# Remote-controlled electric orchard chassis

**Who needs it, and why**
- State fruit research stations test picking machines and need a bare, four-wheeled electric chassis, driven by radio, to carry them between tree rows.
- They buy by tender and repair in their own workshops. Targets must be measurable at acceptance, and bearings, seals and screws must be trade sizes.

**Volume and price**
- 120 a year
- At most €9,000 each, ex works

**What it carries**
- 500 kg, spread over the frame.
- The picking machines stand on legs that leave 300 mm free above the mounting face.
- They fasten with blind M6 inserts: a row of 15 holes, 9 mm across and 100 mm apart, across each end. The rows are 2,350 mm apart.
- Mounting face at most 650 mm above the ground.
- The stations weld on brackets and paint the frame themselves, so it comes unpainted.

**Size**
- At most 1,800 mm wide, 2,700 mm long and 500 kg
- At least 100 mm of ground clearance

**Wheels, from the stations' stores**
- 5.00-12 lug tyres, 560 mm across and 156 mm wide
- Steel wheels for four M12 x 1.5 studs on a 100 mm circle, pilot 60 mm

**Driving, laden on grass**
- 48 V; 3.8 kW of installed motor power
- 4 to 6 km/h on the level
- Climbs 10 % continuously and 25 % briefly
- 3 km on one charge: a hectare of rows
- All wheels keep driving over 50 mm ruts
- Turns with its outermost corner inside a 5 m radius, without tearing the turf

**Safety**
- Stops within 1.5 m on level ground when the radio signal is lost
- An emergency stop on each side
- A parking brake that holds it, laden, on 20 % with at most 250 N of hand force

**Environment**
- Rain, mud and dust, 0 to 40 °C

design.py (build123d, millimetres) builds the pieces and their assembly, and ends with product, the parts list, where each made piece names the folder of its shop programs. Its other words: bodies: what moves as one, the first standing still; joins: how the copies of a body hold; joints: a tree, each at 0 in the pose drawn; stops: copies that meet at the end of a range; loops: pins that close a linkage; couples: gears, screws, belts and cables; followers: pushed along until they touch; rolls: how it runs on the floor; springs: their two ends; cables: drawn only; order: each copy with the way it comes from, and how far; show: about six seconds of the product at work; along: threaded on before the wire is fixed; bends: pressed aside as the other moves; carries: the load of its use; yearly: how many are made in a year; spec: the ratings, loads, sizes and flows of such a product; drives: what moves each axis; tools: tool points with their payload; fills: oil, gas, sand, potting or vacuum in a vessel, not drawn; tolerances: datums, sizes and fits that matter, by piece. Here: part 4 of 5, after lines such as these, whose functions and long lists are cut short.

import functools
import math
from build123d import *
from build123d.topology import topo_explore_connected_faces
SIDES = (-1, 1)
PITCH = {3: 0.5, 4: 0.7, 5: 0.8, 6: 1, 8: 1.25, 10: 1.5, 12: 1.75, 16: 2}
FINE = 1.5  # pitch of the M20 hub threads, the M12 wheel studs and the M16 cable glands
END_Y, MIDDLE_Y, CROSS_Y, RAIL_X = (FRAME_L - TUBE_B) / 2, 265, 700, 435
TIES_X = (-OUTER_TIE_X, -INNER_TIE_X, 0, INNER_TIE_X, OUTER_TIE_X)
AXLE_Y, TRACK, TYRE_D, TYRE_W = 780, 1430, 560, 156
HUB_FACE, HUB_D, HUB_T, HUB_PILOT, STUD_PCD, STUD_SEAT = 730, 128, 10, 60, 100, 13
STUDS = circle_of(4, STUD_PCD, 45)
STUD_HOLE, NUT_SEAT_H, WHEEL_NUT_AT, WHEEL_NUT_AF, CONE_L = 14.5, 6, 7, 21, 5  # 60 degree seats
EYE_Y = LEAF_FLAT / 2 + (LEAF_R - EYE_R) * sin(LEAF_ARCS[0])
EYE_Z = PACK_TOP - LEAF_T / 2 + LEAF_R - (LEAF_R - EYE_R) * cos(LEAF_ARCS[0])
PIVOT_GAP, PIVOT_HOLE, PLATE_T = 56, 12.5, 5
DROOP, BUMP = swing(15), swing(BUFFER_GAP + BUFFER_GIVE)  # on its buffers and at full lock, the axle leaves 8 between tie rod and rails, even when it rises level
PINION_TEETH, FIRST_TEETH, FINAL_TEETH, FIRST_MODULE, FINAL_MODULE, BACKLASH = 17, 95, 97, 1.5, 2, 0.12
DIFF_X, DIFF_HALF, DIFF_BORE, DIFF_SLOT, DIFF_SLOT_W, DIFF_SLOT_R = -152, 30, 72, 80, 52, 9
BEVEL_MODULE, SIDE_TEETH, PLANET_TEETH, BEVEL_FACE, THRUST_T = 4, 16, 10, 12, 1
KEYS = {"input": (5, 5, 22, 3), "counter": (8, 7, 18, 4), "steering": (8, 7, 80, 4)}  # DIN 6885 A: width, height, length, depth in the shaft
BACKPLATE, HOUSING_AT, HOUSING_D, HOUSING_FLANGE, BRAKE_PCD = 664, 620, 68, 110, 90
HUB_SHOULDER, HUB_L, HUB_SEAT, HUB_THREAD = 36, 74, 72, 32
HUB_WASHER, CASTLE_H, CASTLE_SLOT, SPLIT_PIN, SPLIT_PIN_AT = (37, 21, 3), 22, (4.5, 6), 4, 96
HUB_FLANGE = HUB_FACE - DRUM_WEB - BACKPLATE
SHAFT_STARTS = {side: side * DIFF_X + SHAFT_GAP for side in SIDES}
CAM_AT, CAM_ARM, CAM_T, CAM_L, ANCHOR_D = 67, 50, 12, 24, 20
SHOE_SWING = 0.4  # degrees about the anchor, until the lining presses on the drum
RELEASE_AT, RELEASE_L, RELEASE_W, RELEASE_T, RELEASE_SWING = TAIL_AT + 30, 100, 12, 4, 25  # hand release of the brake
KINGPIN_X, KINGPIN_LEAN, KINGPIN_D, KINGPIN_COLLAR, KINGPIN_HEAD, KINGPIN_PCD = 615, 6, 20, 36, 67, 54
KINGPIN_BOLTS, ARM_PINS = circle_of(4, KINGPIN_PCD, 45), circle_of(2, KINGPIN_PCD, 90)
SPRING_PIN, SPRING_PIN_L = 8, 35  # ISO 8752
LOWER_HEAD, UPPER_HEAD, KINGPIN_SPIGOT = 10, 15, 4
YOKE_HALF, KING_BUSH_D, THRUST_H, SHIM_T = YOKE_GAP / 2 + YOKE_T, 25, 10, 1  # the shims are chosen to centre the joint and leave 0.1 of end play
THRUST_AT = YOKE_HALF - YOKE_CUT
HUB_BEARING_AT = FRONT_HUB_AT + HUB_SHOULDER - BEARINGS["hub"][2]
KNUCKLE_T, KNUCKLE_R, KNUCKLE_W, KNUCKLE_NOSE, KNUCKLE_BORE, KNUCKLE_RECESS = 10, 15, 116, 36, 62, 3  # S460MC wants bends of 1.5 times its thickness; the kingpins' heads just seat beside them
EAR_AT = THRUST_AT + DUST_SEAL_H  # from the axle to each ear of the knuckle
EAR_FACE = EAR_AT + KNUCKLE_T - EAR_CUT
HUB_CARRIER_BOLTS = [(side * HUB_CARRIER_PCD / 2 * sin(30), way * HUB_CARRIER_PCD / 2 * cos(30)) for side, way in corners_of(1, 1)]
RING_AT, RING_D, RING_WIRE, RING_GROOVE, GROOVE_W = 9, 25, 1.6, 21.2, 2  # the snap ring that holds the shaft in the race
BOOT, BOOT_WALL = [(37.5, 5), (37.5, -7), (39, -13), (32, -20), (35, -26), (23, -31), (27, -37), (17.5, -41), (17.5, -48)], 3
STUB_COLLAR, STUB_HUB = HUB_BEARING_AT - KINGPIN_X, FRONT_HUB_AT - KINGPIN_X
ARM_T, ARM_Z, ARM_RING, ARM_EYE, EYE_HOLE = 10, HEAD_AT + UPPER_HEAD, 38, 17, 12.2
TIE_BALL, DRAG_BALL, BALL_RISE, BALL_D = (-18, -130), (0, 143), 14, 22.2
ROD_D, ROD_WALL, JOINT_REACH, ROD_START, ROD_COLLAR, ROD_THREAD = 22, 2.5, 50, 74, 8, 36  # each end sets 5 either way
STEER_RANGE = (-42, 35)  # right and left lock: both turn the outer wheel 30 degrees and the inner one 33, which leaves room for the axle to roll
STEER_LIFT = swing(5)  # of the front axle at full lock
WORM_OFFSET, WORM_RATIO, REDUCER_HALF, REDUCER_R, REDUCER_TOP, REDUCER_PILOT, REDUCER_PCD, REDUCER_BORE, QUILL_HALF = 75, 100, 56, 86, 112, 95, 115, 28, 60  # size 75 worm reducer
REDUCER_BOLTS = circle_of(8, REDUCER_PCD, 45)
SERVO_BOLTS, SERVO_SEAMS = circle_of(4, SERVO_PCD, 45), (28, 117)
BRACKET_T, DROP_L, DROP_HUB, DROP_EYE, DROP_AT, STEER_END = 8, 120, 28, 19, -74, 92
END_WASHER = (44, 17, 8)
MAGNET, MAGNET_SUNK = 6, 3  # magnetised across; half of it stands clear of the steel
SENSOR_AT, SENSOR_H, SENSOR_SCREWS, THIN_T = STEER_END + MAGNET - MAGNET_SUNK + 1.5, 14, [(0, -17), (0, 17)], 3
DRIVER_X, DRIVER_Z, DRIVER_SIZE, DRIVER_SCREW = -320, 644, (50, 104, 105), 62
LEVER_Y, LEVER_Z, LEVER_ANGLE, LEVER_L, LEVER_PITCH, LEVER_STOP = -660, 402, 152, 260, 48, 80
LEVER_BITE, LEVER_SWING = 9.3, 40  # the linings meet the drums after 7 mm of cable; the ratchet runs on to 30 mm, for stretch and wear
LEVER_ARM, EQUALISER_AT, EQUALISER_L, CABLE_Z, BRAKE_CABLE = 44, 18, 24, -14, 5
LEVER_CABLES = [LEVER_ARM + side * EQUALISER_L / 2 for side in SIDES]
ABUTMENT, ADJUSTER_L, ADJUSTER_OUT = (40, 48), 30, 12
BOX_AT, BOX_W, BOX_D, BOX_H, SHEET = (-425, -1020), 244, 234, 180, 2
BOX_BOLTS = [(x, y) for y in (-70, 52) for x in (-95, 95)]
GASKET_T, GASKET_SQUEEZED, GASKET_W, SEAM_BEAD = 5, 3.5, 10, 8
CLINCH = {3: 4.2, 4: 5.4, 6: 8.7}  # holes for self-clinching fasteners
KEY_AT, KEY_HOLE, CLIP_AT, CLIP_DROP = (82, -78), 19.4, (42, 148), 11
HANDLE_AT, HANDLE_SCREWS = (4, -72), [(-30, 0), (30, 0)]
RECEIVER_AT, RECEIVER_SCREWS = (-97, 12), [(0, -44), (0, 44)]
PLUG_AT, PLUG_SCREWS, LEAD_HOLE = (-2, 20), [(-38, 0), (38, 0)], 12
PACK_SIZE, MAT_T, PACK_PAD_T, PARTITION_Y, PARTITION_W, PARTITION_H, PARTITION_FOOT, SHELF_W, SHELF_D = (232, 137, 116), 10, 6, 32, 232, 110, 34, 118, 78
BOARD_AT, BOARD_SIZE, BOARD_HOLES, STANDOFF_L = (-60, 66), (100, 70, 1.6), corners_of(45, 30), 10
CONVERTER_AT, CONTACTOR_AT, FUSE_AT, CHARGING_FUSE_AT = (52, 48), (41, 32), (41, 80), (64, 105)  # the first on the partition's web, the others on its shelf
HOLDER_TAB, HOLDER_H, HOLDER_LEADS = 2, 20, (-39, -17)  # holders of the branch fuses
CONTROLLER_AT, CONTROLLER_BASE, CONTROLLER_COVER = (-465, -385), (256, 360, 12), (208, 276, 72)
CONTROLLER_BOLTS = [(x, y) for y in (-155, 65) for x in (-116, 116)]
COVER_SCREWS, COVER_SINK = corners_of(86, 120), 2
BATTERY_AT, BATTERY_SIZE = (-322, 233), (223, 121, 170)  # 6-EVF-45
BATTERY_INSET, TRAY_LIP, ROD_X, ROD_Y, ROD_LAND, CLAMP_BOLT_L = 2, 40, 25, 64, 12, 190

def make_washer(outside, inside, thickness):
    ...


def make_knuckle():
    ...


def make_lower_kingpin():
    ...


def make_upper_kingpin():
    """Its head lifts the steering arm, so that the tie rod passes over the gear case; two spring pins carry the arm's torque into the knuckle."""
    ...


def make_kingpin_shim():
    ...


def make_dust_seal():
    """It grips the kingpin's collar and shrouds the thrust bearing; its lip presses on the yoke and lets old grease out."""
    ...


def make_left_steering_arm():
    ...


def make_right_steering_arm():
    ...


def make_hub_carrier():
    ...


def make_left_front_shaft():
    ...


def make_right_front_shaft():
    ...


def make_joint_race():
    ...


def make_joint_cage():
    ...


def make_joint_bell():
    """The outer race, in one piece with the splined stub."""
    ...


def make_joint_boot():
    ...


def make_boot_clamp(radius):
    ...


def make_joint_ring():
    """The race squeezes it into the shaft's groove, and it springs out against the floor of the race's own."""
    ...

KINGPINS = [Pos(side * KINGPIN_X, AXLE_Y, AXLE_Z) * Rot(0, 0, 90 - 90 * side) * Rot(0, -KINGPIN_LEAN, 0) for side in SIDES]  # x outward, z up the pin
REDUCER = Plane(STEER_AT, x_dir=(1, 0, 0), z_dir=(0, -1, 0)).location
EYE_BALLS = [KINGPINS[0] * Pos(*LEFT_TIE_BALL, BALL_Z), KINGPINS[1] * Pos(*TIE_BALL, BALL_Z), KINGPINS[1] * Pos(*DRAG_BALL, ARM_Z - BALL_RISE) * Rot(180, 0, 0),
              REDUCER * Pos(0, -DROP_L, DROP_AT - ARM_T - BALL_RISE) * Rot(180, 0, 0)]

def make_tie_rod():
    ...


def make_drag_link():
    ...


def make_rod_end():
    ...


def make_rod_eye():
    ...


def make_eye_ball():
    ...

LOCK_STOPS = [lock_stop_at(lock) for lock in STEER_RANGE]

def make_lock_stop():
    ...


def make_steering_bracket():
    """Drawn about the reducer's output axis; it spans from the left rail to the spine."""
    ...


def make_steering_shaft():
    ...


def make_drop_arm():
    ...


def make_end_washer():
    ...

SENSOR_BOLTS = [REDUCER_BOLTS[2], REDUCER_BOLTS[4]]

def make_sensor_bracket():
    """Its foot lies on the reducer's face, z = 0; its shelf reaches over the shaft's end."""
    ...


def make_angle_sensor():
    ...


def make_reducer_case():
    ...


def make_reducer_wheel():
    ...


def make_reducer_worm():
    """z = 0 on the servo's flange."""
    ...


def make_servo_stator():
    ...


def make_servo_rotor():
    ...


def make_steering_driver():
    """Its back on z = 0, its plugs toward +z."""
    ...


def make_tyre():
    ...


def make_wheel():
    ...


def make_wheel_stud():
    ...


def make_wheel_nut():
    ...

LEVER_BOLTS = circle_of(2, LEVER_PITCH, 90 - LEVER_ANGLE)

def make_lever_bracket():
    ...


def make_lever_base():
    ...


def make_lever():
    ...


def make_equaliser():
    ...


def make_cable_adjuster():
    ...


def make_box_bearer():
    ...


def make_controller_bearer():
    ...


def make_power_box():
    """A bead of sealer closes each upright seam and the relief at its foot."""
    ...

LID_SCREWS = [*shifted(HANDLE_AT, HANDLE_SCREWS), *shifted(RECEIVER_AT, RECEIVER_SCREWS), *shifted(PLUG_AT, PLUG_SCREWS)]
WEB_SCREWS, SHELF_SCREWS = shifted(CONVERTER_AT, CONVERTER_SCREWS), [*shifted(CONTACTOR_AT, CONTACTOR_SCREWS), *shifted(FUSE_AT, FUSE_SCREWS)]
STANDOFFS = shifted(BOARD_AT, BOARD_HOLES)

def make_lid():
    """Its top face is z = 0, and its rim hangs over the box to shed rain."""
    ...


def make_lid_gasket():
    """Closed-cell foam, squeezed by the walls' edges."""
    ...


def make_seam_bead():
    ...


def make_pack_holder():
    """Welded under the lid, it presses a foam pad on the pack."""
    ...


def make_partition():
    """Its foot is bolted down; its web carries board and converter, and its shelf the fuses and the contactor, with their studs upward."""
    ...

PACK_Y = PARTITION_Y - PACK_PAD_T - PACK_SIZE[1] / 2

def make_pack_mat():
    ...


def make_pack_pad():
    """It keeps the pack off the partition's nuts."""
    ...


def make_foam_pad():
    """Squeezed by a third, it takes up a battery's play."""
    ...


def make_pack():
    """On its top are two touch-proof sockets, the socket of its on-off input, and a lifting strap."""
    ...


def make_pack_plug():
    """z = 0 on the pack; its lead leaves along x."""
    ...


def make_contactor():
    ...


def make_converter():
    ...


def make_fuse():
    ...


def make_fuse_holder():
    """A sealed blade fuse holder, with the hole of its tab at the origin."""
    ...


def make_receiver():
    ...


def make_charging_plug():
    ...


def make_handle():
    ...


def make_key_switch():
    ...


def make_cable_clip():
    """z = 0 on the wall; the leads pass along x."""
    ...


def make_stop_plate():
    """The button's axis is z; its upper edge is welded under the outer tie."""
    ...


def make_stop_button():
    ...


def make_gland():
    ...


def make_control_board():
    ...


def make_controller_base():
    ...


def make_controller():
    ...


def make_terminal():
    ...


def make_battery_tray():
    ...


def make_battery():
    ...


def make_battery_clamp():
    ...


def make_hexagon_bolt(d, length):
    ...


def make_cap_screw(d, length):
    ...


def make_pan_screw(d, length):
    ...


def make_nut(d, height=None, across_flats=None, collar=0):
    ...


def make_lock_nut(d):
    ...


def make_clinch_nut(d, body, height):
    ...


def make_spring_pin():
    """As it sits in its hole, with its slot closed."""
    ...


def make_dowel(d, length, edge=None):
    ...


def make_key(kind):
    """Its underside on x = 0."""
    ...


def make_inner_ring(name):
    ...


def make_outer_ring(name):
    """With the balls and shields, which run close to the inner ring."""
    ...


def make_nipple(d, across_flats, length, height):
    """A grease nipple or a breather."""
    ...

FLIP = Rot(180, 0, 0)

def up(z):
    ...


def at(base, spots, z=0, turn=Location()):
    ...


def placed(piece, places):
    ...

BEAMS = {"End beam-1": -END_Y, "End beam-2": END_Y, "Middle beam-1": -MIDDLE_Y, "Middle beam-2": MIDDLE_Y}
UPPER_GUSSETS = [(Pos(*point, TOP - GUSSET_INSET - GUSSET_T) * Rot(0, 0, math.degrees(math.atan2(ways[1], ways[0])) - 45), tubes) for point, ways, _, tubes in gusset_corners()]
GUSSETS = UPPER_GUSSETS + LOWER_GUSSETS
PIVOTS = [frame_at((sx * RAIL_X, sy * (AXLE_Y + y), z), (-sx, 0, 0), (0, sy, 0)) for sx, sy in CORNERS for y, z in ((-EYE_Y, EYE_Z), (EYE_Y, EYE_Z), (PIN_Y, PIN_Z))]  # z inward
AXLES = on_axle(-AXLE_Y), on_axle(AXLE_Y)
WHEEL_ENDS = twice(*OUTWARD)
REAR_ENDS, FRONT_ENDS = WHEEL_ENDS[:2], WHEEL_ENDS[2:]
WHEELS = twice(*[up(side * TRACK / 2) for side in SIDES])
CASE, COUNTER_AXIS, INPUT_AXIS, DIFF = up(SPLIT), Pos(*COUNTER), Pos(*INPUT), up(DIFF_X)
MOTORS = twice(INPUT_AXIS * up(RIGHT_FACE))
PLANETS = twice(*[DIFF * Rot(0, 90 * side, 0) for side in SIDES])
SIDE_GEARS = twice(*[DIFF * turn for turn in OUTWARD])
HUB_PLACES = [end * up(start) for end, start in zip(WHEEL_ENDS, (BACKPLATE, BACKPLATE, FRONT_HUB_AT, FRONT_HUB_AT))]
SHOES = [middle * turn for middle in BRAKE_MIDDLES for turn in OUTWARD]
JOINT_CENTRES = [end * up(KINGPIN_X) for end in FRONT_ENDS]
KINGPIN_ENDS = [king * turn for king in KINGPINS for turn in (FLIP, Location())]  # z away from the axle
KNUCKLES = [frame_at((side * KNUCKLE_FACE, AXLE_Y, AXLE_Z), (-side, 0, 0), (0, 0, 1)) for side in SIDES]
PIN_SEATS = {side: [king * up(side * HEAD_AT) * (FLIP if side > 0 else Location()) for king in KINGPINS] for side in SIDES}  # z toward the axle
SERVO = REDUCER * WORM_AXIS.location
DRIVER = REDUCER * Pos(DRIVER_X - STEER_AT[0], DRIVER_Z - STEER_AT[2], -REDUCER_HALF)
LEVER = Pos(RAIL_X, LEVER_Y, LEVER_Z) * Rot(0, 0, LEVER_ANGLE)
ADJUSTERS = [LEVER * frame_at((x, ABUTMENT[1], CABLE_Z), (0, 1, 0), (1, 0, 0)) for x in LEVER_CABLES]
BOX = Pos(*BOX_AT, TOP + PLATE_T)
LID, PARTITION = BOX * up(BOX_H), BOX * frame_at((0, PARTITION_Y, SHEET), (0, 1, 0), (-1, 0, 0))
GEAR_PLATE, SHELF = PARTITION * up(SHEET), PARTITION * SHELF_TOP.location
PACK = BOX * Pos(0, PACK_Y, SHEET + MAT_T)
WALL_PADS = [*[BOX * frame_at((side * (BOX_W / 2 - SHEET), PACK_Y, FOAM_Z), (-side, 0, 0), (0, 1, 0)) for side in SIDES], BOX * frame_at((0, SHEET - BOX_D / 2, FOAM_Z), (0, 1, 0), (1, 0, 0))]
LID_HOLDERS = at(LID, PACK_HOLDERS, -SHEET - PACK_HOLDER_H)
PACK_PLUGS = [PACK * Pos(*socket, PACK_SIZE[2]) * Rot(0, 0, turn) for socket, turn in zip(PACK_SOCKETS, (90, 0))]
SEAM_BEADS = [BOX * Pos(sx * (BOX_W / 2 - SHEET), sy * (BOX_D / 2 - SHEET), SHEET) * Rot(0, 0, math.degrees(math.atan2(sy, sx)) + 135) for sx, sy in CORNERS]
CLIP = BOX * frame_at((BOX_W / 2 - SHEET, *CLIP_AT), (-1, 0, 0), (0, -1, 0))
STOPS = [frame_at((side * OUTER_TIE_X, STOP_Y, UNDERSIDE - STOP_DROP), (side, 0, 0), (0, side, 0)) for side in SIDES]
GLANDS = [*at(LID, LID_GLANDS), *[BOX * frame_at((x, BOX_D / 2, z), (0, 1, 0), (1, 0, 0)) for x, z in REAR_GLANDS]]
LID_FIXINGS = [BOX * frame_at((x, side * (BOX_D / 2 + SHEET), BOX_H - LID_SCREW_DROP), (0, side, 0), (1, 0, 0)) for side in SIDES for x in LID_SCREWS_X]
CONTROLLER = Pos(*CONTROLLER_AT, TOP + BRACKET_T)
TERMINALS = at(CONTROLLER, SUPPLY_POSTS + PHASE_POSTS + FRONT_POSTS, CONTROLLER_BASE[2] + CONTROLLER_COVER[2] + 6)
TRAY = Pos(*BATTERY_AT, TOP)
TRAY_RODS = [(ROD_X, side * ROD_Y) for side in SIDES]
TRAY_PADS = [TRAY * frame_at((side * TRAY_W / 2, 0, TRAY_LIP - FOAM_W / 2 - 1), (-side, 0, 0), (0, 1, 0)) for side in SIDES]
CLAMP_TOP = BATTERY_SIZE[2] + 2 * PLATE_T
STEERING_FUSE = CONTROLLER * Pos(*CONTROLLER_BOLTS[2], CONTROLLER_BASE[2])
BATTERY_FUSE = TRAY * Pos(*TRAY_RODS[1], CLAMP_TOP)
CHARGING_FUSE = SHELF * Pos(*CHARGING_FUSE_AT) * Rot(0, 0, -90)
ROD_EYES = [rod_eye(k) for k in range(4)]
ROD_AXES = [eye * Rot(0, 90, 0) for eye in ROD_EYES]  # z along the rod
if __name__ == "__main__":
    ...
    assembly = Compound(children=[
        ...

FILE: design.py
        *placed(make_washer(35, 21, THRUST_H / 2), [end * up(THRUST_AT) for end in KINGPIN_ENDS]),  # Thrust bearing seat
        *placed(make_washer(35, KINGPIN_D, THRUST_H / 2), [end * up(THRUST_AT + THRUST_H / 2) for end in KINGPIN_ENDS]),  # Thrust bearing runner
        *placed(make_dust_seal(), [end * up(EAR_AT) * FLIP for end in KINGPIN_ENDS]),  # Dust seal
        *placed(make_kingpin_shim(), [end * up(EAR_FACE) for end in KINGPIN_ENDS]),  # Kingpin shim
        *placed(make_knuckle(), KNUCKLES),  # Knuckle
        *placed(make_lower_kingpin(), PIN_SEATS[-1]),  # Lower kingpin
        *placed(make_upper_kingpin(), PIN_SEATS[1]),  # Upper kingpin
        *placed(make_nipple(6, 8, 6, 13), [seat * FLIP * up(head) for side, head in ((-1, LOWER_HEAD), (1, UPPER_HEAD + KINGPIN_SPIGOT)) for seat in PIN_SEATS[side]]),  # Grease nipple
        *placed(make_cap_screw(8, 20), [screw for seat in PIN_SEATS[-1] for screw in at(seat, KINGPIN_BOLTS, -LOWER_HEAD, FLIP)]),  # Kingpin screw
        KINGPINS[0] * up(ARM_Z) * make_left_steering_arm(),  # Left steering arm-1
        KINGPINS[1] * up(ARM_Z) * make_right_steering_arm(),  # Right steering arm-1
        *placed(make_cap_screw(8, 35), [screw for king in KINGPINS for screw in at(king, KINGPIN_BOLTS, ARM_Z + ARM_T)]),  # Arm screw
        *placed(make_spring_pin(), [pin for king in KINGPINS for pin in at(king, ARM_PINS, ARM_Z + ARM_T - SPRING_PIN_L)]),  # Arm pin
        *placed(make_hub_carrier(), [knuckle * FLIP for knuckle in KNUCKLES]),  # Hub carrier
        *placed(make_cap_screw(10, 20), [screw for knuckle in KNUCKLES for screw in at(knuckle, HUB_CARRIER_BOLTS, KNUCKLE_T)]),  # Knuckle screw
        *placed(make_inner_ring("hub"), [end * up(HUB_BEARING_AT) for end in FRONT_ENDS]),  # Hub bearing inner
        *placed(make_outer_ring("hub"), [end * up(HUB_BEARING_AT) for end in FRONT_ENDS]),  # Hub bearing outer
        FRONT_ENDS[0] * up(SHAFT_STARTS[-1]) * make_left_front_shaft(),  # Left front shaft-1
        FRONT_ENDS[1] * up(SHAFT_STARTS[1]) * make_right_front_shaft(),  # Right front shaft-1
        *placed(make_joint_ring(), [centre * up(RING_AT) for centre in JOINT_CENTRES]),  # Joint ring
        *placed(make_joint_race(), JOINT_CENTRES),  # Joint race
        *placed(make_joint_cage(), JOINT_CENTRES),  # Joint cage
        *placed(make_joint_bell(), JOINT_CENTRES),  # Joint bell
        *placed(make_joint_boot(), JOINT_CENTRES),  # Joint boot
        *placed(make_boot_clamp(BOOT[0][0]), [centre * up(BOOT[1][1] + 3) for centre in JOINT_CENTRES]),  # Large boot clamp
        *placed(make_boot_clamp(BOOT[-1][0]), [centre * up(BOOT[-1][1] + 0.5) for centre in JOINT_CENTRES]),  # Small boot clamp
        *placed(make_eye_ball(), EYE_BALLS),  # Eye ball
        *placed(make_hexagon_bolt(12, 55), [ball * up(BALL_RISE) for ball in EYE_BALLS]),  # Eye bolt
        *placed(make_rod_eye(), ROD_EYES),  # Rod eye
        *placed(make_lock_nut(12), [ball * up(-BALL_RISE - ARM_T) * FLIP for ball in EYE_BALLS]),  # Eye nut
        *placed(make_nut(12, 6), [axis * up(JOINT_REACH) for axis in ROD_AXES]),  # Jam nut
        *placed(make_rod_end(), [axis * up(ROD_START) * FLIP for axis in ROD_AXES]),  # Rod end
        ROD_AXES[0] * up(ROD_START) * make_tie_rod(),  # Tie rod-1
        ROD_AXES[2] * up(ROD_START) * make_drag_link(),  # Drag link-1
        REDUCER * up(-REDUCER_HALF - BRACKET_T) * make_steering_bracket(),  # Steering bracket-1
        *placed(make_lock_stop(), at(REDUCER, LOCK_STOPS, -REDUCER_HALF, FLIP)),  # Lock stop
        REDUCER * make_reducer_case(),  # Reducer case-1
        REDUCER * make_reducer_wheel(),  # Reducer wheel-1
        SERVO * make_reducer_worm(),  # Reducer worm-1
        *placed(make_cap_screw(8, 20), at(REDUCER, REDUCER_BOLTS, -REDUCER_HALF - BRACKET_T, FLIP)),  # Reducer screw
        SERVO * make_servo_stator(),  # Servo stator-1
        SERVO * make_servo_rotor(),  # Servo rotor-1
        *placed(make_cap_screw(8, 25), at(SERVO, SERVO_BOLTS, 12)),  # Servo screw
        REDUCER * make_steering_shaft(),  # Steering shaft-1
        REDUCER * Pos(REDUCER_BORE / 2 - KEYS["steering"][3], 0) * make_key("steering"),  # Steering key-1
        REDUCER * up(DROP_AT - ARM_T) * make_drop_arm(),  # Drop arm-1
        REDUCER * up(QUILL_HALF) * make_end_washer(),  # End washer-1
        REDUCER * up(QUILL_HALF + END_WASHER[2]) * make_lock_nut(16),  # Steering nut-1
        REDUCER * up(STEER_END - MAGNET_SUNK) * make_dowel(MAGNET, MAGNET, 0.2),  # Sensor magnet-1
        REDUCER * up(REDUCER_HALF) * make_sensor_bracket(),  # Sensor bracket-1
        *placed(make_cap_screw(8, 12), at(REDUCER, SENSOR_BOLTS, REDUCER_HALF + THIN_T)),  # Bracket screw
        REDUCER * up(SENSOR_AT) * make_angle_sensor(),  # Angle sensor-1
        *placed(make_cap_screw(4, 10), at(REDUCER, SENSOR_SCREWS, SENSOR_AT + SENSOR_H + THIN_T)),  # Sensor screw
        DRIVER * make_steering_driver(),  # Steering driver-1
        *placed(make_cap_screw(5, 10), at(DRIVER, [(0, side * DRIVER_SCREW) for side in SIDES], 3)),  # Driver screw
        *placed(make_wheel_stud(), [stud for hub in HUB_PLACES for stud in at(hub, STUDS, HUB_FLANGE - HUB_T)]),  # Wheel stud
        *placed(make_tyre(), WHEELS),  # Tyre
        *placed(make_wheel(), [end * up(TRACK / 2) for end in WHEEL_ENDS]),  # Wheel
        *placed(make_wheel_nut(), [nut for end in WHEEL_ENDS for nut in at(end, STUDS, HUB_FACE + WHEEL_NUT_AT)]),  # Wheel nut
        Pos(RAIL_X, LEVER_Y, LEVER_Z) * Rot(0, 0, 90) * make_lever_bracket(),  # Lever bracket-1
        LEVER * make_lever_base(),  # Lever base-1
        LEVER * make_lever(),  # Lever-1
        LEVER * Pos(LEVER_ARM, EQUALISER_AT, CABLE_Z) * make_equaliser(),  # Equaliser-1
        *placed(make_cable_adjuster(), [adjuster * up(ADJUSTER_OUT) for adjuster in ADJUSTERS]),  # Cable adjuster
        *placed(make_nut(10, 5), ADJUSTERS),  # Adjuster nut
        *placed(make_cap_screw(6, 12), at(LEVER, LEVER_BOLTS, -4, FLIP)),  # Lever screw
        *placed(make_box_bearer(), [BOX * Pos(0, y, -PLATE_T) for _, y in BOX_BOLTS[::2]]),  # Box bearer
        BOX * make_power_box(),  # Power box-1
        *placed(make_seam_bead(), SEAM_BEADS),  # Seam bead
        CLIP * make_cable_clip(),  # Cable clip-1
        CLIP * up(-SHEET) * FLIP * make_pan_screw(4, 8),  # Clip screw-1
        CLIP * up(1.5) * make_nut(4),  # Clip nut-1
        *placed(make_clinch_nut(6, 11, 4), [*at(BOX, BOX_BOLTS[:2], SHEET), *at(BOX, BOX_BOLTS[2:], 2 * SHEET), *at(SHELF, [CHARGING_FUSE_AT], -SHEET, FLIP)]),  # Box nut
        *placed(make_cap_screw(6, 12), at(BOX, BOX_BOLTS[:2], -PLATE_T, FLIP)),  # Box screw
        *placed(make_cap_screw(6, 16), at(BOX, BOX_BOLTS[2:], -PLATE_T, FLIP)),  # Partition screw
        BOX * Pos(0, PACK_Y, SHEET) * make_pack_mat(),  # Pack mat-1
        PACK * make_pack(),  # Battery pack-1
        *placed(make_pack_plug(), PACK_PLUGS),  # Pack plug
        PARTITION * make_partition(),  # Partition-1
        *placed(make_washer(CLINCH[3], 3, STANDOFF_L), at(PARTITION, STANDOFFS)),  # Standoff
        PARTITION * Pos(*BOARD_AT, STANDOFF_L) * make_control_board(),  # Control board-1
        *placed(make_pan_screw(3, 6), at(PARTITION, STANDOFFS, STANDOFF_L + BOARD_SIZE[2])),  # Board screw
        SHELF * Pos(*CONTACTOR_AT) * make_contactor(),  # Contactor-1
        GEAR_PLATE * Pos(*CONVERTER_AT) * make_converter(),  # Converter-1
        SHELF * Pos(*FUSE_AT) * make_fuse(),  # Fuse-1
        CHARGING_FUSE * make_fuse_holder(),  # Charging fuse-1
        CHARGING_FUSE * up(HOLDER_TAB) * make_cap_screw(6, 8),  # Holder screw-1
        PARTITION * up(-PACK_PAD_T) * make_pack_pad(),  # Pack pad-1
        *placed(make_foam_pad(), [*WALL_PADS, *[holder * FLIP for holder in LID_HOLDERS], *TRAY_PADS]),  # Foam pad
        *placed(make_clinch_nut(4, 7.9, 2), [*at(PARTITION, WEB_SCREWS, 0, FLIP), *at(SHELF, SHELF_SCREWS, -SHEET, FLIP), *at(LID, LID_SCREWS, -SHEET, FLIP)]),  # Unit nut
        *placed(make_pan_screw(4, 10), [*at(GEAR_PLATE, WEB_SCREWS, 4), *at(SHELF, SHELF_SCREWS, 4), *at(LID, LID_SCREWS, 4)]),  # Unit screw
        *placed(make_stop_plate(), STOPS),  # Stop plate
        *placed(make_stop_button(), [stop * up(THIN_T) for stop in STOPS]),  # Stop button
        *placed(make_nut(22, 5, 28), [stop * FLIP for stop in STOPS]),  # Stop nut
        LID * make_lid(),  # Lid-1
        *placed(make_pack_holder(), LID_HOLDERS),  # Pack holder
        LID * up(-SHEET - GASKET_T) * make_lid_gasket(),  # Lid gasket-1
        *placed(make_clinch_nut(4, 7.9, 2), [fixing * up(-2 * SHEET) * FLIP for fixing in LID_FIXINGS]),  # Lid nut
        *placed(make_pan_screw(4, 8), LID_FIXINGS),  # Lid screw
        *placed(make_gland(), GLANDS),  # Gland
        *placed(make_nut(16, 5, 20), [gland * up(-SHEET) * FLIP for gland in GLANDS]),  # Gland nut
        LID * Pos(*KEY_AT) * make_key_switch(),  # Key switch-1
        LID * Pos(*KEY_AT, -SHEET) * FLIP * make_nut(19, 4, 23),  # Key nut-1
        LID * Pos(*HANDLE_AT) * make_handle(),  # Handle-1
        LID * Pos(*RECEIVER_AT) * make_receiver(),  # Receiver-1
        LID * Pos(*PLUG_AT) * make_charging_plug(),  # Charging plug-1
        *placed(make_controller_bearer(), [CONTROLLER * Pos(0, y, -BRACKET_T) for _, y in CONTROLLER_BOLTS[::2]]),  # Controller bearer
        CONTROLLER * make_controller_base(),  # Controller base-1
        CONTROLLER * up(CONTROLLER_BASE[2]) * make_controller(),  # Controller-1
        *placed(make_terminal(), TERMINALS),  # Controller terminal
        *placed(make_pan_screw(4, 8), at(CONTROLLER, COVER_SCREWS, CONTROLLER_BASE[2] + CONTROLLER_COVER[2] - COVER_SINK)),  # Cover screw
        STEERING_FUSE * make_fuse_holder(),  # Steering fuse-1
        *placed(make_cap_screw(6, 20), [*at(CONTROLLER, CONTROLLER_BOLTS[:2] + CONTROLLER_BOLTS[3:], CONTROLLER_BASE[2]), STEERING_FUSE * up(HOLDER_TAB)]),  # Controller screw
        TRAY * make_battery_tray(),  # Battery tray-1
        TRAY * up(PLATE_T) * make_battery(),  # Control battery-1
        TRAY * Pos(ROD_X, 0, PLATE_T + BATTERY_SIZE[2]) * make_battery_clamp(),  # Battery clamp-1
        BATTERY_FUSE * make_fuse_holder(),  # Battery fuse-1
        *placed(make_hexagon_bolt(6, CLAMP_BOLT_L), [TRAY * Pos(*TRAY_RODS[0], CLAMP_TOP), BATTERY_FUSE * up(HOLDER_TAB)]),  # Clamp bolt
        *placed(make_lock_nut(6), at(TRAY, TRAY_RODS, 0, FLIP)),  # Clamp nut
    ])


# Product

def copies(name, *numbers):
    return [f"{name}-{number}" for number in numbers]


def every(name, count):
    return copies(name, *range(1, count + 1))


def share(name, k, each):
    """The k-th lot of a piece's copies, counted from 0."""
    return copies(name, *range(k * each + 1, (k + 1) * each + 1))


def put(names, way=None, travel=None, **more):
    step = {"put": [names] if isinstance(names, str) else names, **more}
    if way is not None:
        step.update({"from": [round(v, 5) + 0.0 for v in way], "travel": travel})
    return step


def xyz(place, *point):
    return [round(v, 3) + 0.0 for v in ((place * Pos(*point)).position if point else place.position)]


def way(place, sign=1):
    return [round(sign * v, 5) + 0.0 for v in place.z_axis.direction]


def thread(d, start, end, male=False, pitch=None):
    return {"male": male, "d": d, "pitch": pitch or PITCH[d], "from": list(start), "to": list(end)}


def made(material, finish, *names, **more):
    return {name: {"folder": name.lower().replace(" ", "_").replace("-", "_"), "material": material, "finish": finish, **more} for name in names}


def bought(what, finish=None, grams=None, **more):
    return {"bought": what, **({"finish": finish} if finish else {}), **({"grams": grams} if grams else {}), **more}


UP, DOWN, LEFT, RIGHT, AHEAD, BACK = (0, 0, 1), (0, 0, -1), (-1, 0, 0), (1, 0, 0), (0, 1, 0), (0, -1, 0)
OUT = (LEFT, RIGHT)
S235, S355, GEAR_STEEL = "mild steel S235", "structural steel S355", "case-hardening steel 16MnCr5"
BARE, MILL_SCALE, BLACK, PLATED = "steel", "#73777d steel", "black paint", "#c8ad55 zinc steel"
TRACTION_MOTOR = "AC synchronous motor 48 V 1.5 kW 1500 rpm 9.5 Nm, 17 Nm peak, with encoder and spring-applied brake 16 Nm 48 V 30 W with hand release"
SERVO_MOTOR = "servo motor 48 V 800 W 2000 rpm 4 Nm, 110 flange, with encoder"
WORM_REDUCER = "worm reducer size 75, 100 to 1"
DRUM_BRAKE = "cam drum brake 160 x 30, backplate with shoes and return springs"
WHEEL_SET = "steel wheel 12 x 5, 4 on 100 with 60 degree seats, with 5.00-12 lug tyre, 6 ply"
BALL_JOINT = "spherical rod end PHS12, female M12, with two 6 mm spacers"
PARKING_LEVER = "ratchet parking lever with equaliser, 30 mm of cable travel"
THRUST_BEARING = "thrust ball bearing 51104"
AC_CONTROLLER = "dual AC motor controller 48 V, 2 x 120 A, with two brake outputs, interlock input and ready contact"
CV_JOINT = "fixed constant-velocity joint 70 mm, 40 degrees, 1000 Nm peak, with splined stub, grease, boot and clamps"
HUB_BEARING = "double-row hub ball bearing 40 x 72 x 37, sealed"

# Socket screws are of class 12.9, and go in with threadlocker where they have no lock nut; in aluminium an M8 takes 18 Nm and an M10 40.
# The U-bolts take 35 Nm, the pivot bolts 45, the wheel nuts 90 and the hub nuts 150.
# The gear cases' joints and flanges are closed with sealant, and the units on the lid are bedded on it. The wheel bearings are sealed on both sides.
PIECES = {
    **made(S235, MILL_SCALE, "End beam", "Middle beam", "Rail", "Middle tie", "Spine", "Cross member", "End cap", "Gusset", "Hanger post", "Spring hanger", "Shackle post", "Shackle sleeve", "Striker",
           "Steering bracket", "Lock stop", "Lever bracket", "Box bearer", "Controller bearer", "Battery tray", "Stop plate"),
    **made(S235, PLATED, "Shackle plate", "Clamp plate"),
    **made(S235, "zinc steel", "End washer", "Sensor bracket", "Battery clamp"),
    **made("steel C45", "zinc steel", "Pivot spacer", "U-bolt"),
    **made("acetal (POM)", "black plastic", "Spring bush"),
    **made("alloy steel 42CrMo4", BLACK, "Main leaf", "Second leaf", "Third leaf", "Fourth leaf", "Fifth leaf"),
    **made(S235, BLACK, "Spring seat", "Buffer pad", "Axle flange", "Left axle tube", "Right axle tube", "Bearing housing", "Guide plate", "Left front tube", "Right front tube", "Yoke", "Hub carrier"),
    **made("high-strength steel S460MC", BLACK, "Knuckle"),
    **made(S355, BLACK, "Left steering arm", "Right steering arm", "Tie rod", "Drag link", "Rod end", "Steering shaft", "Drop arm"),
    **made("aluminium A356", BLACK, "Left case", "Right case"),
    **made(GEAR_STEEL, BARE, "Input shaft", "Countershaft", "First gear", "Final gear", "Cross pin", "Lower kingpin", "Upper kingpin"),
    **made("alloy steel 42CrMo4", BARE, "Left half shaft", "Right half shaft", "Left front shaft", "Right front shaft"),
    **made("ductile iron", "cast iron", "Carrier", "Carrier cap"),
    **made("ductile iron", BLACK, "Wheel hub"),
    **made("cast iron", BLACK, "Brake drum"),
    **made("phosphor bronze", "bronze", "Side washer", "Planet washer", "Kingpin bush"),
    **made("steel DC01", BARE, "Kingpin shim"),
    **made("steel DC01", "#232527 paint", "Power box", "Lid", "Partition", "Pack holder"),
    **made("rubber EPDM", "black rubber", "Pack mat", "Pack pad"),
    **made("foam", "black rubber", "Foam pad", "Lid gasket"),
    **made("FR4", "green plastic", "Control board"),

    "Pivot bolt": bought("ISO4017 M12x90", PLATED),
    "Pivot nut": bought("ISO7040 M12", PLATED),
    **{name: bought("ISO7045 M4x8", "zinc steel") for name in ("Lid screw", "Clip screw")},
    **{name: bought(standard) for name, standard in {
        "Centre bolt": "ISO4762 M8x40", "Centre nut": "ISO4032 M8", "U-bolt nut": "ISO7040 M12", "Case dowel": "ISO2338 8x24", "Case screw": "ISO4762 M8x25", "Oil plug": "ISO4017 M10x12",
        "Carrier screw": "ISO4762 M8x30", "Lock pin": "ISO2338 5x45", "Flange screw": "ISO4762 M10x30", "Brake screw": "ISO4762 M8x12", "Hub washer": "ISO7089 M20", "Adjuster nut": "ISO4035 M10",
        "Guide screw": "ISO4762 M6x10", "Motor screw": "ISO4762 M8x25", "Kingpin screw": "ISO4762 M8x20", "Arm screw": "ISO4762 M8x35", "Knuckle screw": "ISO4762 M10x20",
        "Eye bolt": "ISO4017 M12x55", "Eye nut": "ISO7040 M12", "Jam nut": "ISO4035 M12", "Reducer screw": "ISO4762 M8x20",
        "Servo screw": "ISO4762 M8x25", "Steering nut": "ISO7040 M16", "Sensor magnet": "MAGNET 6x6", "Bracket screw": "ISO4762 M8x12", "Sensor screw": "ISO4762 M4x10", "Driver screw": "ISO4762 M5x10",
        "Clip nut": "ISO4032 M4", "Lever screw": "ISO4762 M6x12", "Box nut": "CLINCH M6", "Box screw": "ISO4762 M6x12", "Partition screw": "ISO4762 M6x16", "Standoff": "STANDOFF M3x10", "Board screw": "ISO7045 M3x6",
        "Unit screw": "ISO7045 M4x10", "Unit nut": "CLINCH M4", "Lid nut": "CLINCH M4", "Controller screw": "ISO4762 M6x20", "Holder screw": "ISO4762 M6x8", "Clamp nut": "ISO7040 M6",
        "Input bearing inner": "BEARING 6203", "Input bearing outer": "BEARING 6203", "Gear bearing inner": "BEARING 6204", "Gear bearing outer": "BEARING 6204",
        "Wheel bearing inner": "BEARING 6205", "Wheel bearing outer": "BEARING 6205"}.items()},
    "Carrier bearing inner": bought("ball bearing 6008, 40 x 68 x 15", "steel", 70),
    "Carrier bearing outer": bought("ball bearing 6008, 40 x 68 x 15", "steel", 120),
    "Hub bearing inner": bought(HUB_BEARING, "steel", 210),
    "Hub bearing outer": bought(HUB_BEARING, "steel", 340),
    "Thrust bearing seat": bought(THRUST_BEARING, "steel", 20),
    "Thrust bearing runner": bought(THRUST_BEARING, "steel", 20),
    "Joint race": bought(CV_JOINT, "steel", 200),
    "Joint cage": bought(CV_JOINT, "steel", 90),
    "Joint bell": bought(CV_JOINT, "steel", 1150, threads=[thread(20, (0, 0, STUB_HUB + HUB_SEAT + 2 * FINE), (0, 0, STUB_HUB + HUB_SEAT + HUB_THREAD), True, FINE)]),
    "Joint boot": bought(CV_JOINT, "black rubber", 45, material="rubber NBR"),
    "Large boot clamp": bought(CV_JOINT, "steel", 9),
    "Small boot clamp": bought(CV_JOINT, "steel", 4),
    "Joint ring": bought("round wire snap ring 25 x 1.6 for drive shafts", "steel", 1, material="spring steel", flexible=True),
    "Hub nut": bought("castle nut DIN 935 M20 x 1.5", "zinc steel", 75, threads=[thread(20, (0, 0, 0), (0, 0, CASTLE_H), pitch=FINE)]),
    "Split pin": bought("split pin ISO 1234 4 x 36", "zinc steel", 4, set=True),
    "Dust seal": bought("kingpin dust seal 36 x 46 x 12 with face lip", "black rubber", 6, material="rubber NBR"),
    "Buffer": bought("rubber buffer 40 x 30 with M8 stud", "black rubber", 70, material="rubber NR", threads=[thread(8, (0, 0, 0), (0, 0, -10), True)]),
    "Buffer nut": bought("hexagon weld nut DIN 929 M8", "steel", 5, material=S235, threads=[thread(8, (0, 0, -0.9), (0, 0, 5.6))]),
    "Arm pin": bought("slotted spring pin ISO 8752 8 x 35", "blackened steel", 9, material="spring steel"),
    "Plug ring": bought("sealing ring DIN 7603 A 10 x 14", "copper", 0.6, material="copper"),
    "Breather": bought("gearbox breather M8", "brass", 10, threads=[thread(8, (0, 0, 0), (0, 0, -10), True)]),
    "Grease nipple": bought("grease nipple DIN 71412 M6", "zinc steel", 4, threads=[thread(6, (0, 0, 0), (0, 0, -6), True)]),
    **{f"{kind.title()} key": bought(f"parallel key DIN 6885 A {w} x {h} x {length}", "steel", material="steel C45") for kind, (w, h, length, _) in KEYS.items()},
    "Input seal": bought("lip seal 20 x 40 x 7", "black rubber", 12, material="rubber NBR"),
    "Axle seal": bought("lip seal 30 x 47 x 7", "black rubber", 14, material="rubber NBR"),
    "Shaft seal": bought("lip seal 30 x 52 x 7", "black rubber", 18, material="rubber NBR"),
    "Yoke seal": bought("lip seal 30 x 42 x 7 with dust lip", "black rubber", 10, material="rubber NBR"),
    "Clamp bolt": bought("battery hold-down bolt M6 x 190", "zinc steel", 44, threads=[thread(6, (0, 0, 30 - CLAMP_BOLT_L), (0, 0, -CLAMP_BOLT_L), True)]),
    "Side gear": bought("differential side gear, bevel, module 4, 16 teeth, 26 splines, case-hardened", "steel", 290, material=GEAR_STEEL),
    "Planet gear": bought("differential pinion, bevel, module 4, 10 teeth, case-hardened", "steel", 100, material=GEAR_STEEL),
    "Brake backplate": bought(DRUM_BRAKE, BLACK, 840),
    "Brake shoe": bought(DRUM_BRAKE, "steel", 210),
    "Shoe spring": bought(DRUM_BRAKE, "blackened steel", 20, material="spring steel"),
    "Brake cam": bought(DRUM_BRAKE, "zinc steel", 170),
    "Cable guide": bought("twin cable guide block", "aluminium", 110),
    "Lever base": bought(PARKING_LEVER, BLACK, 250, threads=[thread(10, *[(x, y, CABLE_Z) for y in ABUTMENT]) for x in LEVER_CABLES]),
    "Lever": bought(PARKING_LEVER, BLACK, 400),
    "Equaliser": bought(PARKING_LEVER, "zinc steel", 20),
    "Cable adjuster": bought("cable adjuster M10 x 30", "zinc steel", 20, threads=[thread(10, (0, 0, 0), (0, 0, -ADJUSTER_L), True)]),
    "Motor shield": bought(TRACTION_MOTOR, "aluminium", 1700),
    "Motor stator": bought(TRACTION_MOTOR, BLACK, 6500),
    "Motor brake": bought(TRACTION_MOTOR, "aluminium", 2200),
    "Motor encoder": bought(TRACTION_MOTOR, "aluminium", 250),
    "Motor rotor": bought(TRACTION_MOTOR, "steel", 3800),
    "Motor through bolt": bought(TRACTION_MOTOR, "zinc steel", 35),
    "Brake release": bought(TRACTION_MOTOR, BLACK, 70),
    "Reducer case": bought(WORM_REDUCER, "#2a2d31 paint", 5200, threads=[*[thread(8, (x, y, side * REDUCER_HALF), (x, y, side * (REDUCER_HALF - 16))) for x, y in REDUCER_BOLTS for side in SIDES],
                                                                          *[thread(8, (WORM_OFFSET + x, REDUCER_TOP, z), (WORM_OFFSET + x, REDUCER_TOP - 14, z)) for x, z in SERVO_BOLTS]]),
    "Reducer wheel": bought(WORM_REDUCER, "bronze", 2600),
    "Reducer worm": bought(WORM_REDUCER, "steel", 1200),
    "Servo stator": bought(SERVO_MOTOR, BLACK, 3600),
    "Servo rotor": bought(SERVO_MOTOR, "steel", 1400),
    "Steering driver": bought("servo driver 48 V 25 A, 50 A peak, with ready contact", "#a9a3bd plastic", 800),
    "Angle sensor": bought("absolute Hall angle sensor 5 V", "black plastic", 20, threads=[thread(4, (x, y, SENSOR_H), (x, y, SENSOR_H - 7)) for x, y in SENSOR_SCREWS]),
    "Eye ball": bought(BALL_JOINT, "steel", 35),
    "Rod eye": bought(BALL_JOINT, "zinc steel", 85, threads=[thread(12, (JOINT_REACH, 0, 0), (JOINT_REACH - 26, 0, 0))]),
    "Tyre": bought(WHEEL_SET, "black rubber", 7000, material="rubber NR"),
    "Wheel": bought(WHEEL_SET, BLACK, 4500, material=S235),
    "Wheel stud": bought("knurled wheel stud M12 x 1.5 x 38, knurl 13.3", "zinc steel", 42, threads=[thread(12, (0, 0, 10), (0, 0, 38), True, FINE)]),
    "Wheel nut": bought("wheel nut M12 x 1.5 with 60 degree cone", "zinc steel", 30, threads=[thread(12, (0, 0, -CONE_L), (0, 0, 12), pitch=FINE)]),
    "Battery pack": bought("lithium-ion battery pack 48 V 30 Ah 200 A with protection board, on-off input and thermistor", "blue plastic", 7500),
    "Pack plug": bought("touch-proof single-pole battery plug 200 A, keyed, angled", "#e06a1e plastic", 60),
    "Contactor": bought("DC contactor 48 V 200 A, coil 12 V 6 W, with precharge resistor", "black plastic", 350),
    "Converter": bought("DC-DC converter 48 V to 13.8 V 8 A, fused", "aluminium", 150),
    "Fuse": bought("bolt-down fuse 150 A 58 V in its holder", "black plastic", 70),
    **{f"{name} fuse": bought(f"blade fuse {amps} A 58 V in its sealed holder", "black plastic", 25) for name, amps in (("Steering", 30), ("Charging", 15), ("Battery", 10))},
    "Stop button": bought("latching emergency stop button 22 mm, 10 A, sealed IP67", "red plastic", 50, threads=[thread(22, (0, 0, 0), (0, 0, -12), True, 1)]),
    "Stop nut": bought("panel nut M22 x 1", "black plastic", 4, threads=[thread(22, (0, 0, 0), (0, 0, 5), pitch=1)]),
    "Key switch": bought("two-pole key switch 19 mm, 12 V 10 A", "chrome", 45, threads=[thread(19, (0, 0, 0), (0, 0, -12), True, 1)]),
    "Key nut": bought("panel nut M19 x 1", "zinc steel", 5, threads=[thread(19, (0, 0, 0), (0, 0, 4), pitch=1)]),
    "Gland": bought("cable gland M16 x 1.5 for 4 to 9 mm", "black plastic", 9, threads=[thread(16, (0, 0, 0), (0, 0, -8), True, FINE)]),
    "Gland nut": bought("gland lock nut M16 x 1.5", "black plastic", 2, threads=[thread(16, (0, 0, 0), (0, 0, 5), pitch=FINE)]),
    "Seam bead": bought("polyurethane seam sealer", "black rubber", 7, material="rubber"),
    "Cable clip": bought("nylon cable clip 7 mm", "black plastic", 1, material="PA6"),
    "Handle": bought("folding case handle 96", "#3c4644 plastic", 60),
    "Receiver": bought("radio receiver 2.4 GHz 5 V with failsafe", "#a6dc5a plastic", 45),
    "Charging plug": bought("keyed charging connector 50 A", "#3f9c8c plastic", 60),
    "Controller base": bought(AC_CONTROLLER, "aluminium", 2900),
    "Controller": bought(AC_CONTROLLER, "#454b53 plastic", 2400),
    "Controller terminal": bought(AC_CONTROLLER, "zinc steel", 20),
    "Cover screw": bought(AC_CONTROLLER, "zinc steel", 2),
    "Control battery": bought("sealed lead battery 12 V 45 Ah, 6-EVF-45", "#12606c plastic", 12500),
}

HANDS, ENDS = ("Left", "Right"), ("rear", "front")
LEAVES = ("Main leaf", "Second leaf", "Third leaf", "Fourth leaf", "Fifth leaf")
AXLE_TUBES = ("Left axle tube-1", "Right axle tube-1", "Left front tube-1", "Right front tube-1")
MOTOR_PARTS = ("Motor shield", "Motor stator", "Motor brake", "Motor encoder")
BOOT_PARTS = ("Joint boot", "Large boot clamp", "Small boot clamp")
OUTPUTS = ("left rear wheel", "right rear wheel", "left front shaft", "right front shaft")  # of the differentials


def lot(k, each, *names):
    """The k-th lot of several pieces."""
    return [copy for name in names for copy in share(name, k, each)]


def axle_of(a):
    return [*AXLE_TUBES[2 * a:2 * a + 2], *lot(a, 1, *MOTOR_PARTS, "Left case", "Right case", "Breather", "Input seal", "Input bearing outer"),
            *lot(a, 2, *LEAVES, "Centre bolt", "Centre nut", "Spring seat", "Buffer pad", "Buffer nut", "Buffer", "Clamp plate", "Case dowel", "Oil plug", "Plug ring", "Carrier bearing outer", "Axle flange"),
            *lot(a, 3, "Gear bearing outer"), *lot(a, 4, "U-bolt", "Motor screw", "Motor through bolt"), *lot(a, 8, "U-bolt nut", "Case screw"), *lot(a, 10, "Flange screw")]


def gear_bodies(a):
    end, rings = ENDS[a], share("Gear bearing inner", a, 3)
    return {f"{end} carrier": [*lot(a, 1, "Carrier", "Carrier cap", "Final gear", "Cross pin", "Lock pin"), *lot(a, 2, "Carrier bearing inner", "Side washer", "Planet washer"), *lot(a, 6, "Carrier screw")],
            f"{end} countershaft": [*lot(a, 1, "Countershaft", "Counter key", "First gear"), *rings[:2]],
            f"{end} rotor": [*lot(a, 1, "Motor rotor", "Input shaft", "Input key", "Input bearing inner"), rings[2]],
            f"{end} brake release": lot(a, 1, "Brake release"),
            **{f"{end} planet {n}": [f"Planet gear-{2 * a + n}"] for n in (1, 2)}}


def wheel_of(k):
    return [*lot(k, 1, "Tyre", "Wheel", "Wheel hub", "Hub washer", "Hub nut", "Split pin"), *lot(k, 4, "Wheel stud", "Wheel nut")]


def corner_bodies(k):
    hand, side = HANDS[k], HANDS[k].lower()
    return {f"{side} rear wheel": [*wheel_of(k), f"{hand} half shaft-1", *lot(k, 1, "Side gear", "Wheel bearing inner", "Brake drum")],
            f"{side} brake cam": lot(k, 1, "Brake cam"),
            f"{side} front shaft": [f"{hand} front shaft-1", f"Side gear-{k + 3}", *lot(k, 1, "Joint ring", "Joint race", *BOOT_PARTS)],
            f"{side} cage": lot(k, 1, "Joint cage"),
            f"{side} front wheel": [*wheel_of(k + 2), *lot(k, 1, "Joint bell", "Hub bearing inner")],
            f"{side} knuckle": [*lot(k, 1, "Knuckle", "Hub carrier", "Hub bearing outer", "Lower kingpin", "Upper kingpin", "Eye ball", "Eye bolt", "Eye nut"), f"{hand} steering arm-1",
                                *lot(k, 2, "Thrust bearing runner", "Arm pin", "Kingpin shim", "Dust seal"), *lot(k, 4, "Kingpin screw", "Arm screw", "Knuckle screw"), *every("Grease nipple", 4)[k::2], *k * lot(2, 1, "Eye ball", "Eye bolt", "Eye nut")]}


def rod(k, tube):
    return [tube, *[copy for name in ("Rod end", "Jam nut", "Rod eye") for copy in share(name, k, 2)]]


BODIES = {
    "frame": [],
    "rear axle": [*axle_of(0), "Guide plate-1", "Cable guide-1", *lot(0, 2, "Bearing housing", "Axle seal", "Wheel bearing outer", "Brake backplate", "Guide screw"), *every("Brake screw", 8), *every("Shoe spring", 4)],
    "front axle": [*axle_of(1), *lot(0, 2, "Yoke", "Shaft seal", "Yoke seal"), *lot(0, 4, "Kingpin bush", "Thrust bearing seat")],
    **gear_bodies(0), **gear_bodies(1), **corner_bodies(0), **corner_bodies(1),
    "parking lever": ["Lever-1", "Equaliser-1"],
    **{f"brake shoe {n}": [f"Brake shoe-{n}"] for n in (1, 2, 3, 4)},
    "tie rod": rod(0, "Tie rod-1"),
    "drag link": rod(1, "Drag link-1"),
    "drop arm": ["Drop arm-1", "Steering shaft-1", "Steering key-1", "Reducer wheel-1", "End washer-1", "Steering nut-1", "Sensor magnet-1", "Eye ball-4", "Eye bolt-4", "Eye nut-4"],
    "servo rotor": ["Servo rotor-1", "Reducer worm-1"],
}

# The weld nuts are projection welded, the axle flanges butt welded right through, all else with MAG fillets; those on the frame's top are ground flush. The frame is left bare for its buyer to paint
WELDS = [
    *[(f"{name}-{k + 1}", f"{beam}-{k // each + 1}") for name, each in (("Rail", 2), ("Spine", 1)) for k in range(2 * each) for beam in ("End beam", "Middle beam")],
    *[(f"Cross member-{k + 1}", tube) for k in range(4) for tube in (f"Rail-{k + 1}", f"Spine-{k // 2 + 1}")],
    *[(tie, beam) for tie in every("Middle tie", len(TIES_X)) for beam in every("Middle beam", 2)],
    *[(cap, beam) for k, beam in enumerate(BEAMS) for cap in share("End cap", k, 2)],
    *[(f"Gusset-{k + 1}", tube) for k, (_, tubes) in enumerate(GUSSETS) for tube in tubes],
    *[(f"{a}-{k}", f"{b}-{k}") for k in (1, 2, 3, 4) for a, b in (("Hanger post", "Rail"), ("Spring hanger", "Hanger post"), ("Shackle post", "Rail"), ("Shackle sleeve", "Shackle post"), ("Striker", "Rail"))],
    *[(f"Shackle post-{k + 1}", f"End beam-{k // 2 + 1}") for k in range(4)],
    *[(bearer, "Rail-1") for bearer in every("Box bearer", 2) + every("Controller bearer", 2)],
    ("Battery tray-1", "Middle beam-2"), ("Battery tray-1", "Middle tie-2"), ("Steering bracket-1", "Rail-3"), ("Steering bracket-1", "Spine-2"), ("Lever bracket-1", "Rail-2"),
    *[(f"{name}-{k + 1}", tube) for k, tube in enumerate(AXLE_TUBES) for name in ("Spring seat", "Buffer pad", "Axle flange")],
    *zip(lot(0, 2, "Bearing housing", "Yoke"), AXLE_TUBES),
    ("Guide plate-1", "Right axle tube-1"),
    *zip(every("Stop plate", 2), copies("Middle tie", 1, len(TIES_X))),
    *[(holder, "Lid-1") for holder in every("Pack holder", 2)],
    *zip(every("Buffer nut", 4), every("Buffer pad", 4)),
    *[(stop, "Steering bracket-1") for stop in every("Lock stop", 2)],
    *[(end, tube) for k, tube in enumerate(("Tie rod-1", "Drag link-1")) for end in share("Rod end", k, 2)],
    ("Drop arm-1", "Steering shaft-1"),
]
PRESS_FITS = [
    *[(f"{a}-{n}", f"{b}-{n}") for n in (1, 2) for a, b in (("Input bearing inner", "Input shaft"), ("Input seal", "Right case"), ("Axle seal", "Bearing housing"), ("Hub bearing outer", "Hub carrier"), ("First gear", "Countershaft"))],
    *[pair for a in (0, 1) for pair in zip(lot(a, 3, "Gear bearing inner") + lot(a, 2, "Carrier bearing inner", "Case dowel"), lot(a, 1, "Countershaft", "Countershaft", "Input shaft", "Carrier", "Carrier cap", "Right case", "Right case"))],
    *[pair for k, hand in enumerate(HANDS, 1) for pair in ((f"Wheel bearing inner-{k}", f"{hand} half shaft-1"), (f"Shaft seal-{k}", f"Axle flange-{k + 2}"), (f"Hub bearing inner-{k}", f"Wheel hub-{k + 2}"),
                                                           (f"Yoke seal-{k}", f"Yoke-{k}"), (f"Dust seal-{2 * k - 1}", f"Lower kingpin-{k}"), (f"Dust seal-{2 * k}", f"Upper kingpin-{k}"))],
    *[(bush, f"Yoke-{k + 1}") for k in (0, 1) for bush in share("Kingpin bush", k, 2)],
    *[(pin, f"Upper kingpin-{k + 1}") for k in (0, 1) for pin in share("Arm pin", k, 2)],
    *[(stud, f"Wheel hub-{k + 1}") for k in range(4) for stud in share("Wheel stud", k, 4)],
    *zip(every("Box nut", 5), 2 * ["Power box-1"] + 3 * ["Partition-1"]),
    *[(standoff, "Partition-1") for standoff in every("Standoff", 4)],
    *[(plug, "Battery pack-1") for plug in every("Pack plug", 2)],
    *[(nut, "Power box-1") for nut in every("Lid nut", 6)],
    *[(nut, sheet) for k, sheet in enumerate(("Partition-1", "Lid-1")) for nut in share("Unit nut", k, 6)],
]
GLUED = [("Sensor magnet-1", "Steering shaft-1"), ("Pack pad-1", "Partition-1"), *zip(every("Foam pad", 7), 3 * ["Power box-1"] + every("Pack holder", 2) + 2 * ["Battery tray-1"]),
         ("Lid gasket-1", "Lid-1"), *[(bead, "Power box-1") for bead in every("Seam bead", 4)]]


def hinge(name, on, moves, place, axis, **more):
    return {"name": name, "type": "hinge", "on": on, "moves": moves, "at": xyz(place), "axis": list(axis), **more}


def gear_joints(a):
    end, axle = ENDS[a], AXLES[a]
    yield hinge(f"{end} drive", f"{end} axle", f"{end} carrier", axle * DIFF, LEFT)
    yield hinge(f"{end} countershaft", f"{end} axle", f"{end} countershaft", axle * COUNTER_AXIS * CASE, LEFT)
    yield hinge(f"{end} motor", f"{end} axle", f"{end} rotor", axle * INPUT_AXIS * CASE, LEFT)
    yield hinge(f"{end} brake release", f"{end} axle", f"{end} brake release", MOTORS[a] * up(RELEASE_AT + RELEASE_T / 2), RIGHT, range=[0, RELEASE_SWING], holds_by=lot(a, 1, "Motor brake", "Brake release"))
    for n, k in enumerate((2 * a, 2 * a + 1), 1):
        yield hinge(OUTPUTS[k], f"{end} carrier", OUTPUTS[k], SIDE_GEARS[k] * up(DIFF_HALF + 5), LEFT)
        yield hinge(f"{end} planet {n}", f"{end} carrier", f"{end} planet {n}", PLANETS[k] * up(30), way(PLANETS[k]))


def gear_couples(a):
    end, n, left, right = ENDS[a], a + 1, 2 * a + 1, 2 * a + 2
    yield {"follows": f"{end} countershaft", "drive": f"{end} drive", "ratio": -FINAL_TEETH / PINION_TEETH, "between": [f"Countershaft-{n}", f"Final gear-{n}"]}
    yield {"follows": f"{end} motor", "drive": f"{end} countershaft", "ratio": -FIRST_TEETH / PINION_TEETH, "between": [f"Input shaft-{n}", f"First gear-{n}"]}
    for planet in (1, 2):
        yield {"follows": f"{end} planet {planet}", "drive": OUTPUTS[2 * a], "ratio": -SIDE_TEETH / PLANET_TEETH, "between": [f"Planet gear-{2 * a + planet}", f"Side gear-{left}"]}
    yield {"follows": OUTPUTS[2 * a + 1], "drive": f"{end} planet 1", "ratio": PLANET_TEETH / SIDE_TEETH, "between": [f"Side gear-{right}", f"Planet gear-{left}"]}


JOINTS = [
    hinge("rear suspension", "frame", "rear axle", Pos(0, EYE_Y - AXLE_Y, EYE_Z), LEFT, range=[-DROOP, BUMP], flexes="Main leaf-1"),
    hinge("front suspension", "frame", "front axle", Pos(0, AXLE_Y - EYE_Y, EYE_Z), RIGHT, range=[-DROOP, BUMP], flexes="Main leaf-3"),
    *gear_joints(0), *gear_joints(1),
    # The lever's free travel ends where the linings meet the drums; the further clicks only stretch the cables
    hinge("parking lever", "frame", "parking lever", LEVER * up(-10), DOWN, range=[0, LEVER_BITE], holds_by=["Lever base-1", "Lever-1"]),
    *[hinge(f"{hand.lower()} brake cam", "rear axle", f"{hand.lower()} brake cam", end * Pos(0, CAM_AT, BACKPLATE), LEFT) for hand, end in zip(HANDS, REAR_ENDS)],
    *[hinge(f"brake shoe {n}", "rear axle", f"brake shoe {n}", shoe * Pos(0, -CAM_AT), way(shoe, -1), range=[0, SHOE_SWING]) for n, shoe in enumerate(SHOES, 1)],
    hinge("steering", "frame", "drop arm", REDUCER, AHEAD, range=list(STEER_RANGE), after={"front suspension": STEER_LIFT}),
    hinge("servo", "frame", "servo rotor", SERVO, UP),
    *[hinge(f"{hand.lower()} kingpin", "front axle", f"{hand.lower()} knuckle", king, way(king), range=lock) for hand, king, lock in zip(HANDS, KINGPINS, ([-35, 39], [-39, 35]))],
    *[hinge(f"{side} {race} race", f"{side} {on}", f"{side} {moves}", centre, axis) for side, centre in zip(("left", "right"), JOINT_CENTRES)
      for race, on, moves, axis in (("inner", "front shaft", "cage", AHEAD), ("outer", "cage", "front wheel", UP))],
    {"name": "tie rod", "type": "ball", "on": "right knuckle", "moves": "tie rod", "at": xyz(ROD_EYES[1]), "axis": way(ROD_EYES[1])},
    {"name": "drag link", "type": "ball", "on": "drop arm", "moves": "drag link", "at": xyz(ROD_EYES[3]), "axis": way(ROD_EYES[3])},
]

COUPLES = [
    *gear_couples(0), *gear_couples(1),
    {"follows": "servo", "drive": "steering", "ratio": WORM_RATIO, "between": ["Reducer worm-1", "Reducer wheel-1"], "unit": True},
    *[{"follows": f"{hand.lower()} brake cam", "drive": "parking lever", "ratio": -LEVER_ARM / CAM_ARM, "cable": True} for hand in HANDS],
]


# Order of assembly

def group(name, *steps):
    return {"group": name, "steps": list(steps)}


def bearing(name, number):
    return [f"{name} inner-{number}", f"{name} outer-{number}"]


def frame_steps():
    yield put("Middle beam-1")
    yield put(every("Middle tie", len(TIES_X)), AHEAD, 40)
    yield put("Middle beam-2", AHEAD, 40)
    for k, toward in enumerate((BACK, AHEAD)):
        yield put([*share("Rail", k, 2), f"Spine-{k + 1}"], toward, 40)
        yield put(f"End beam-{k + 1}", toward, 40)
    yield put(every("Cross member", 4), UP, 70)
    yield put(every("Gusset", len(UPPER_GUSSETS)), UP, 50)
    yield put(every("Gusset", len(GUSSETS))[len(UPPER_GUSSETS):], DOWN, 50)
    for k in (0, 1):
        yield put(every("End cap", 8)[k::2], OUT[k], 20)
    yield put([*every("Hanger post", 4), *every("Shackle post", 4), *every("Striker", 4), *every("Stop plate", 2), "Lever bracket-1"], DOWN, 40)
    yield put(every("Spring hanger", 4), DOWN, 40)
    for k in (0, 1):
        yield put(every("Shackle sleeve", 4)[k::2], OUT[k], 60)
    yield put([*every("Box bearer", 2), *every("Controller bearer", 2), "Battery tray-1"], UP, 20)
    yield put("Steering bracket-1", UP, 180)
    yield put(every("Lock stop", 2), AHEAD, 20)


def bush_steps(pivots):
    for k in pivots:
        yield put(f"Spring bush-{2 * k + 1}", way(PIVOTS[k]), 35)
        yield put(f"Spring bush-{2 * k + 2}", way(PIVOTS[k], -1), 35)
        yield put(f"Pivot spacer-{k + 1}", way(PIVOTS[k], -1), 65)


def spring_steps(axle):
    for k in (2 * axle, 2 * axle + 1):
        yield put(f"@spring {k + 1}", DOWN, 160)
    yield put(share("Buffer", axle, 2), UP, 20)
    yield put(share("U-bolt", axle, 4), UP, 190)
    yield put(share("Clamp plate", axle, 2), DOWN, 35)
    yield put(share("U-bolt nut", axle, 8), DOWN, 30)


def gear_groups(a):
    n, end, left, right = a + 1, ENDS[a], 2 * a + 1, 2 * a + 2
    yield group(f"{end} differential", put(f"Carrier-{n}"), put(f"Side washer-{left}", RIGHT, 80), put(f"Side gear-{left}", RIGHT, 90), put(share("Planet washer", a, 2), RIGHT, 60), put(share("Planet gear", a, 2), RIGHT, 70),
                put(f"Cross pin-{n}", AHEAD, 115), put(f"Lock pin-{n}", RIGHT, 55), put(f"Side gear-{right}", RIGHT, 40), put(f"Side washer-{right}", RIGHT, 25), put(f"Carrier cap-{n}", RIGHT, 25),
                put(f"Final gear-{n}", RIGHT, 90), put(share("Carrier screw", a, 6), LEFT, 40), put(bearing("Carrier bearing", left), LEFT, 25), put(bearing("Carrier bearing", right), RIGHT, 25))
    yield group(f"{end} countershaft", put(f"Countershaft-{n}"), put(f"Counter key-{n}", AHEAD, 12), put(f"First gear-{n}", RIGHT, 45), put(bearing("Gear bearing", 3 * a + 2), RIGHT, 25), put(bearing("Gear bearing", 3 * a + 1), LEFT, 25))
    yield group(f"{end} input shaft", put(f"Input shaft-{n}"), put(bearing("Gear bearing", 3 * a + 3), RIGHT, 80), put(bearing("Input bearing", n), LEFT, 25))
    yield group(f"{end} gear set", put(f"@{end} differential"), put(f"@{end} countershaft", BACK, 80), put(f"@{end} input shaft", BACK, 40))
    yield group(f"{end} right case", put(f"Right case-{n}"), put(share("Case dowel", a, 2), LEFT, 25), put(share("Plug ring", a, 2), RIGHT, 10), put(share("Oil plug", a, 2), RIGHT, 20), put(f"Breather-{n}", UP, 15))
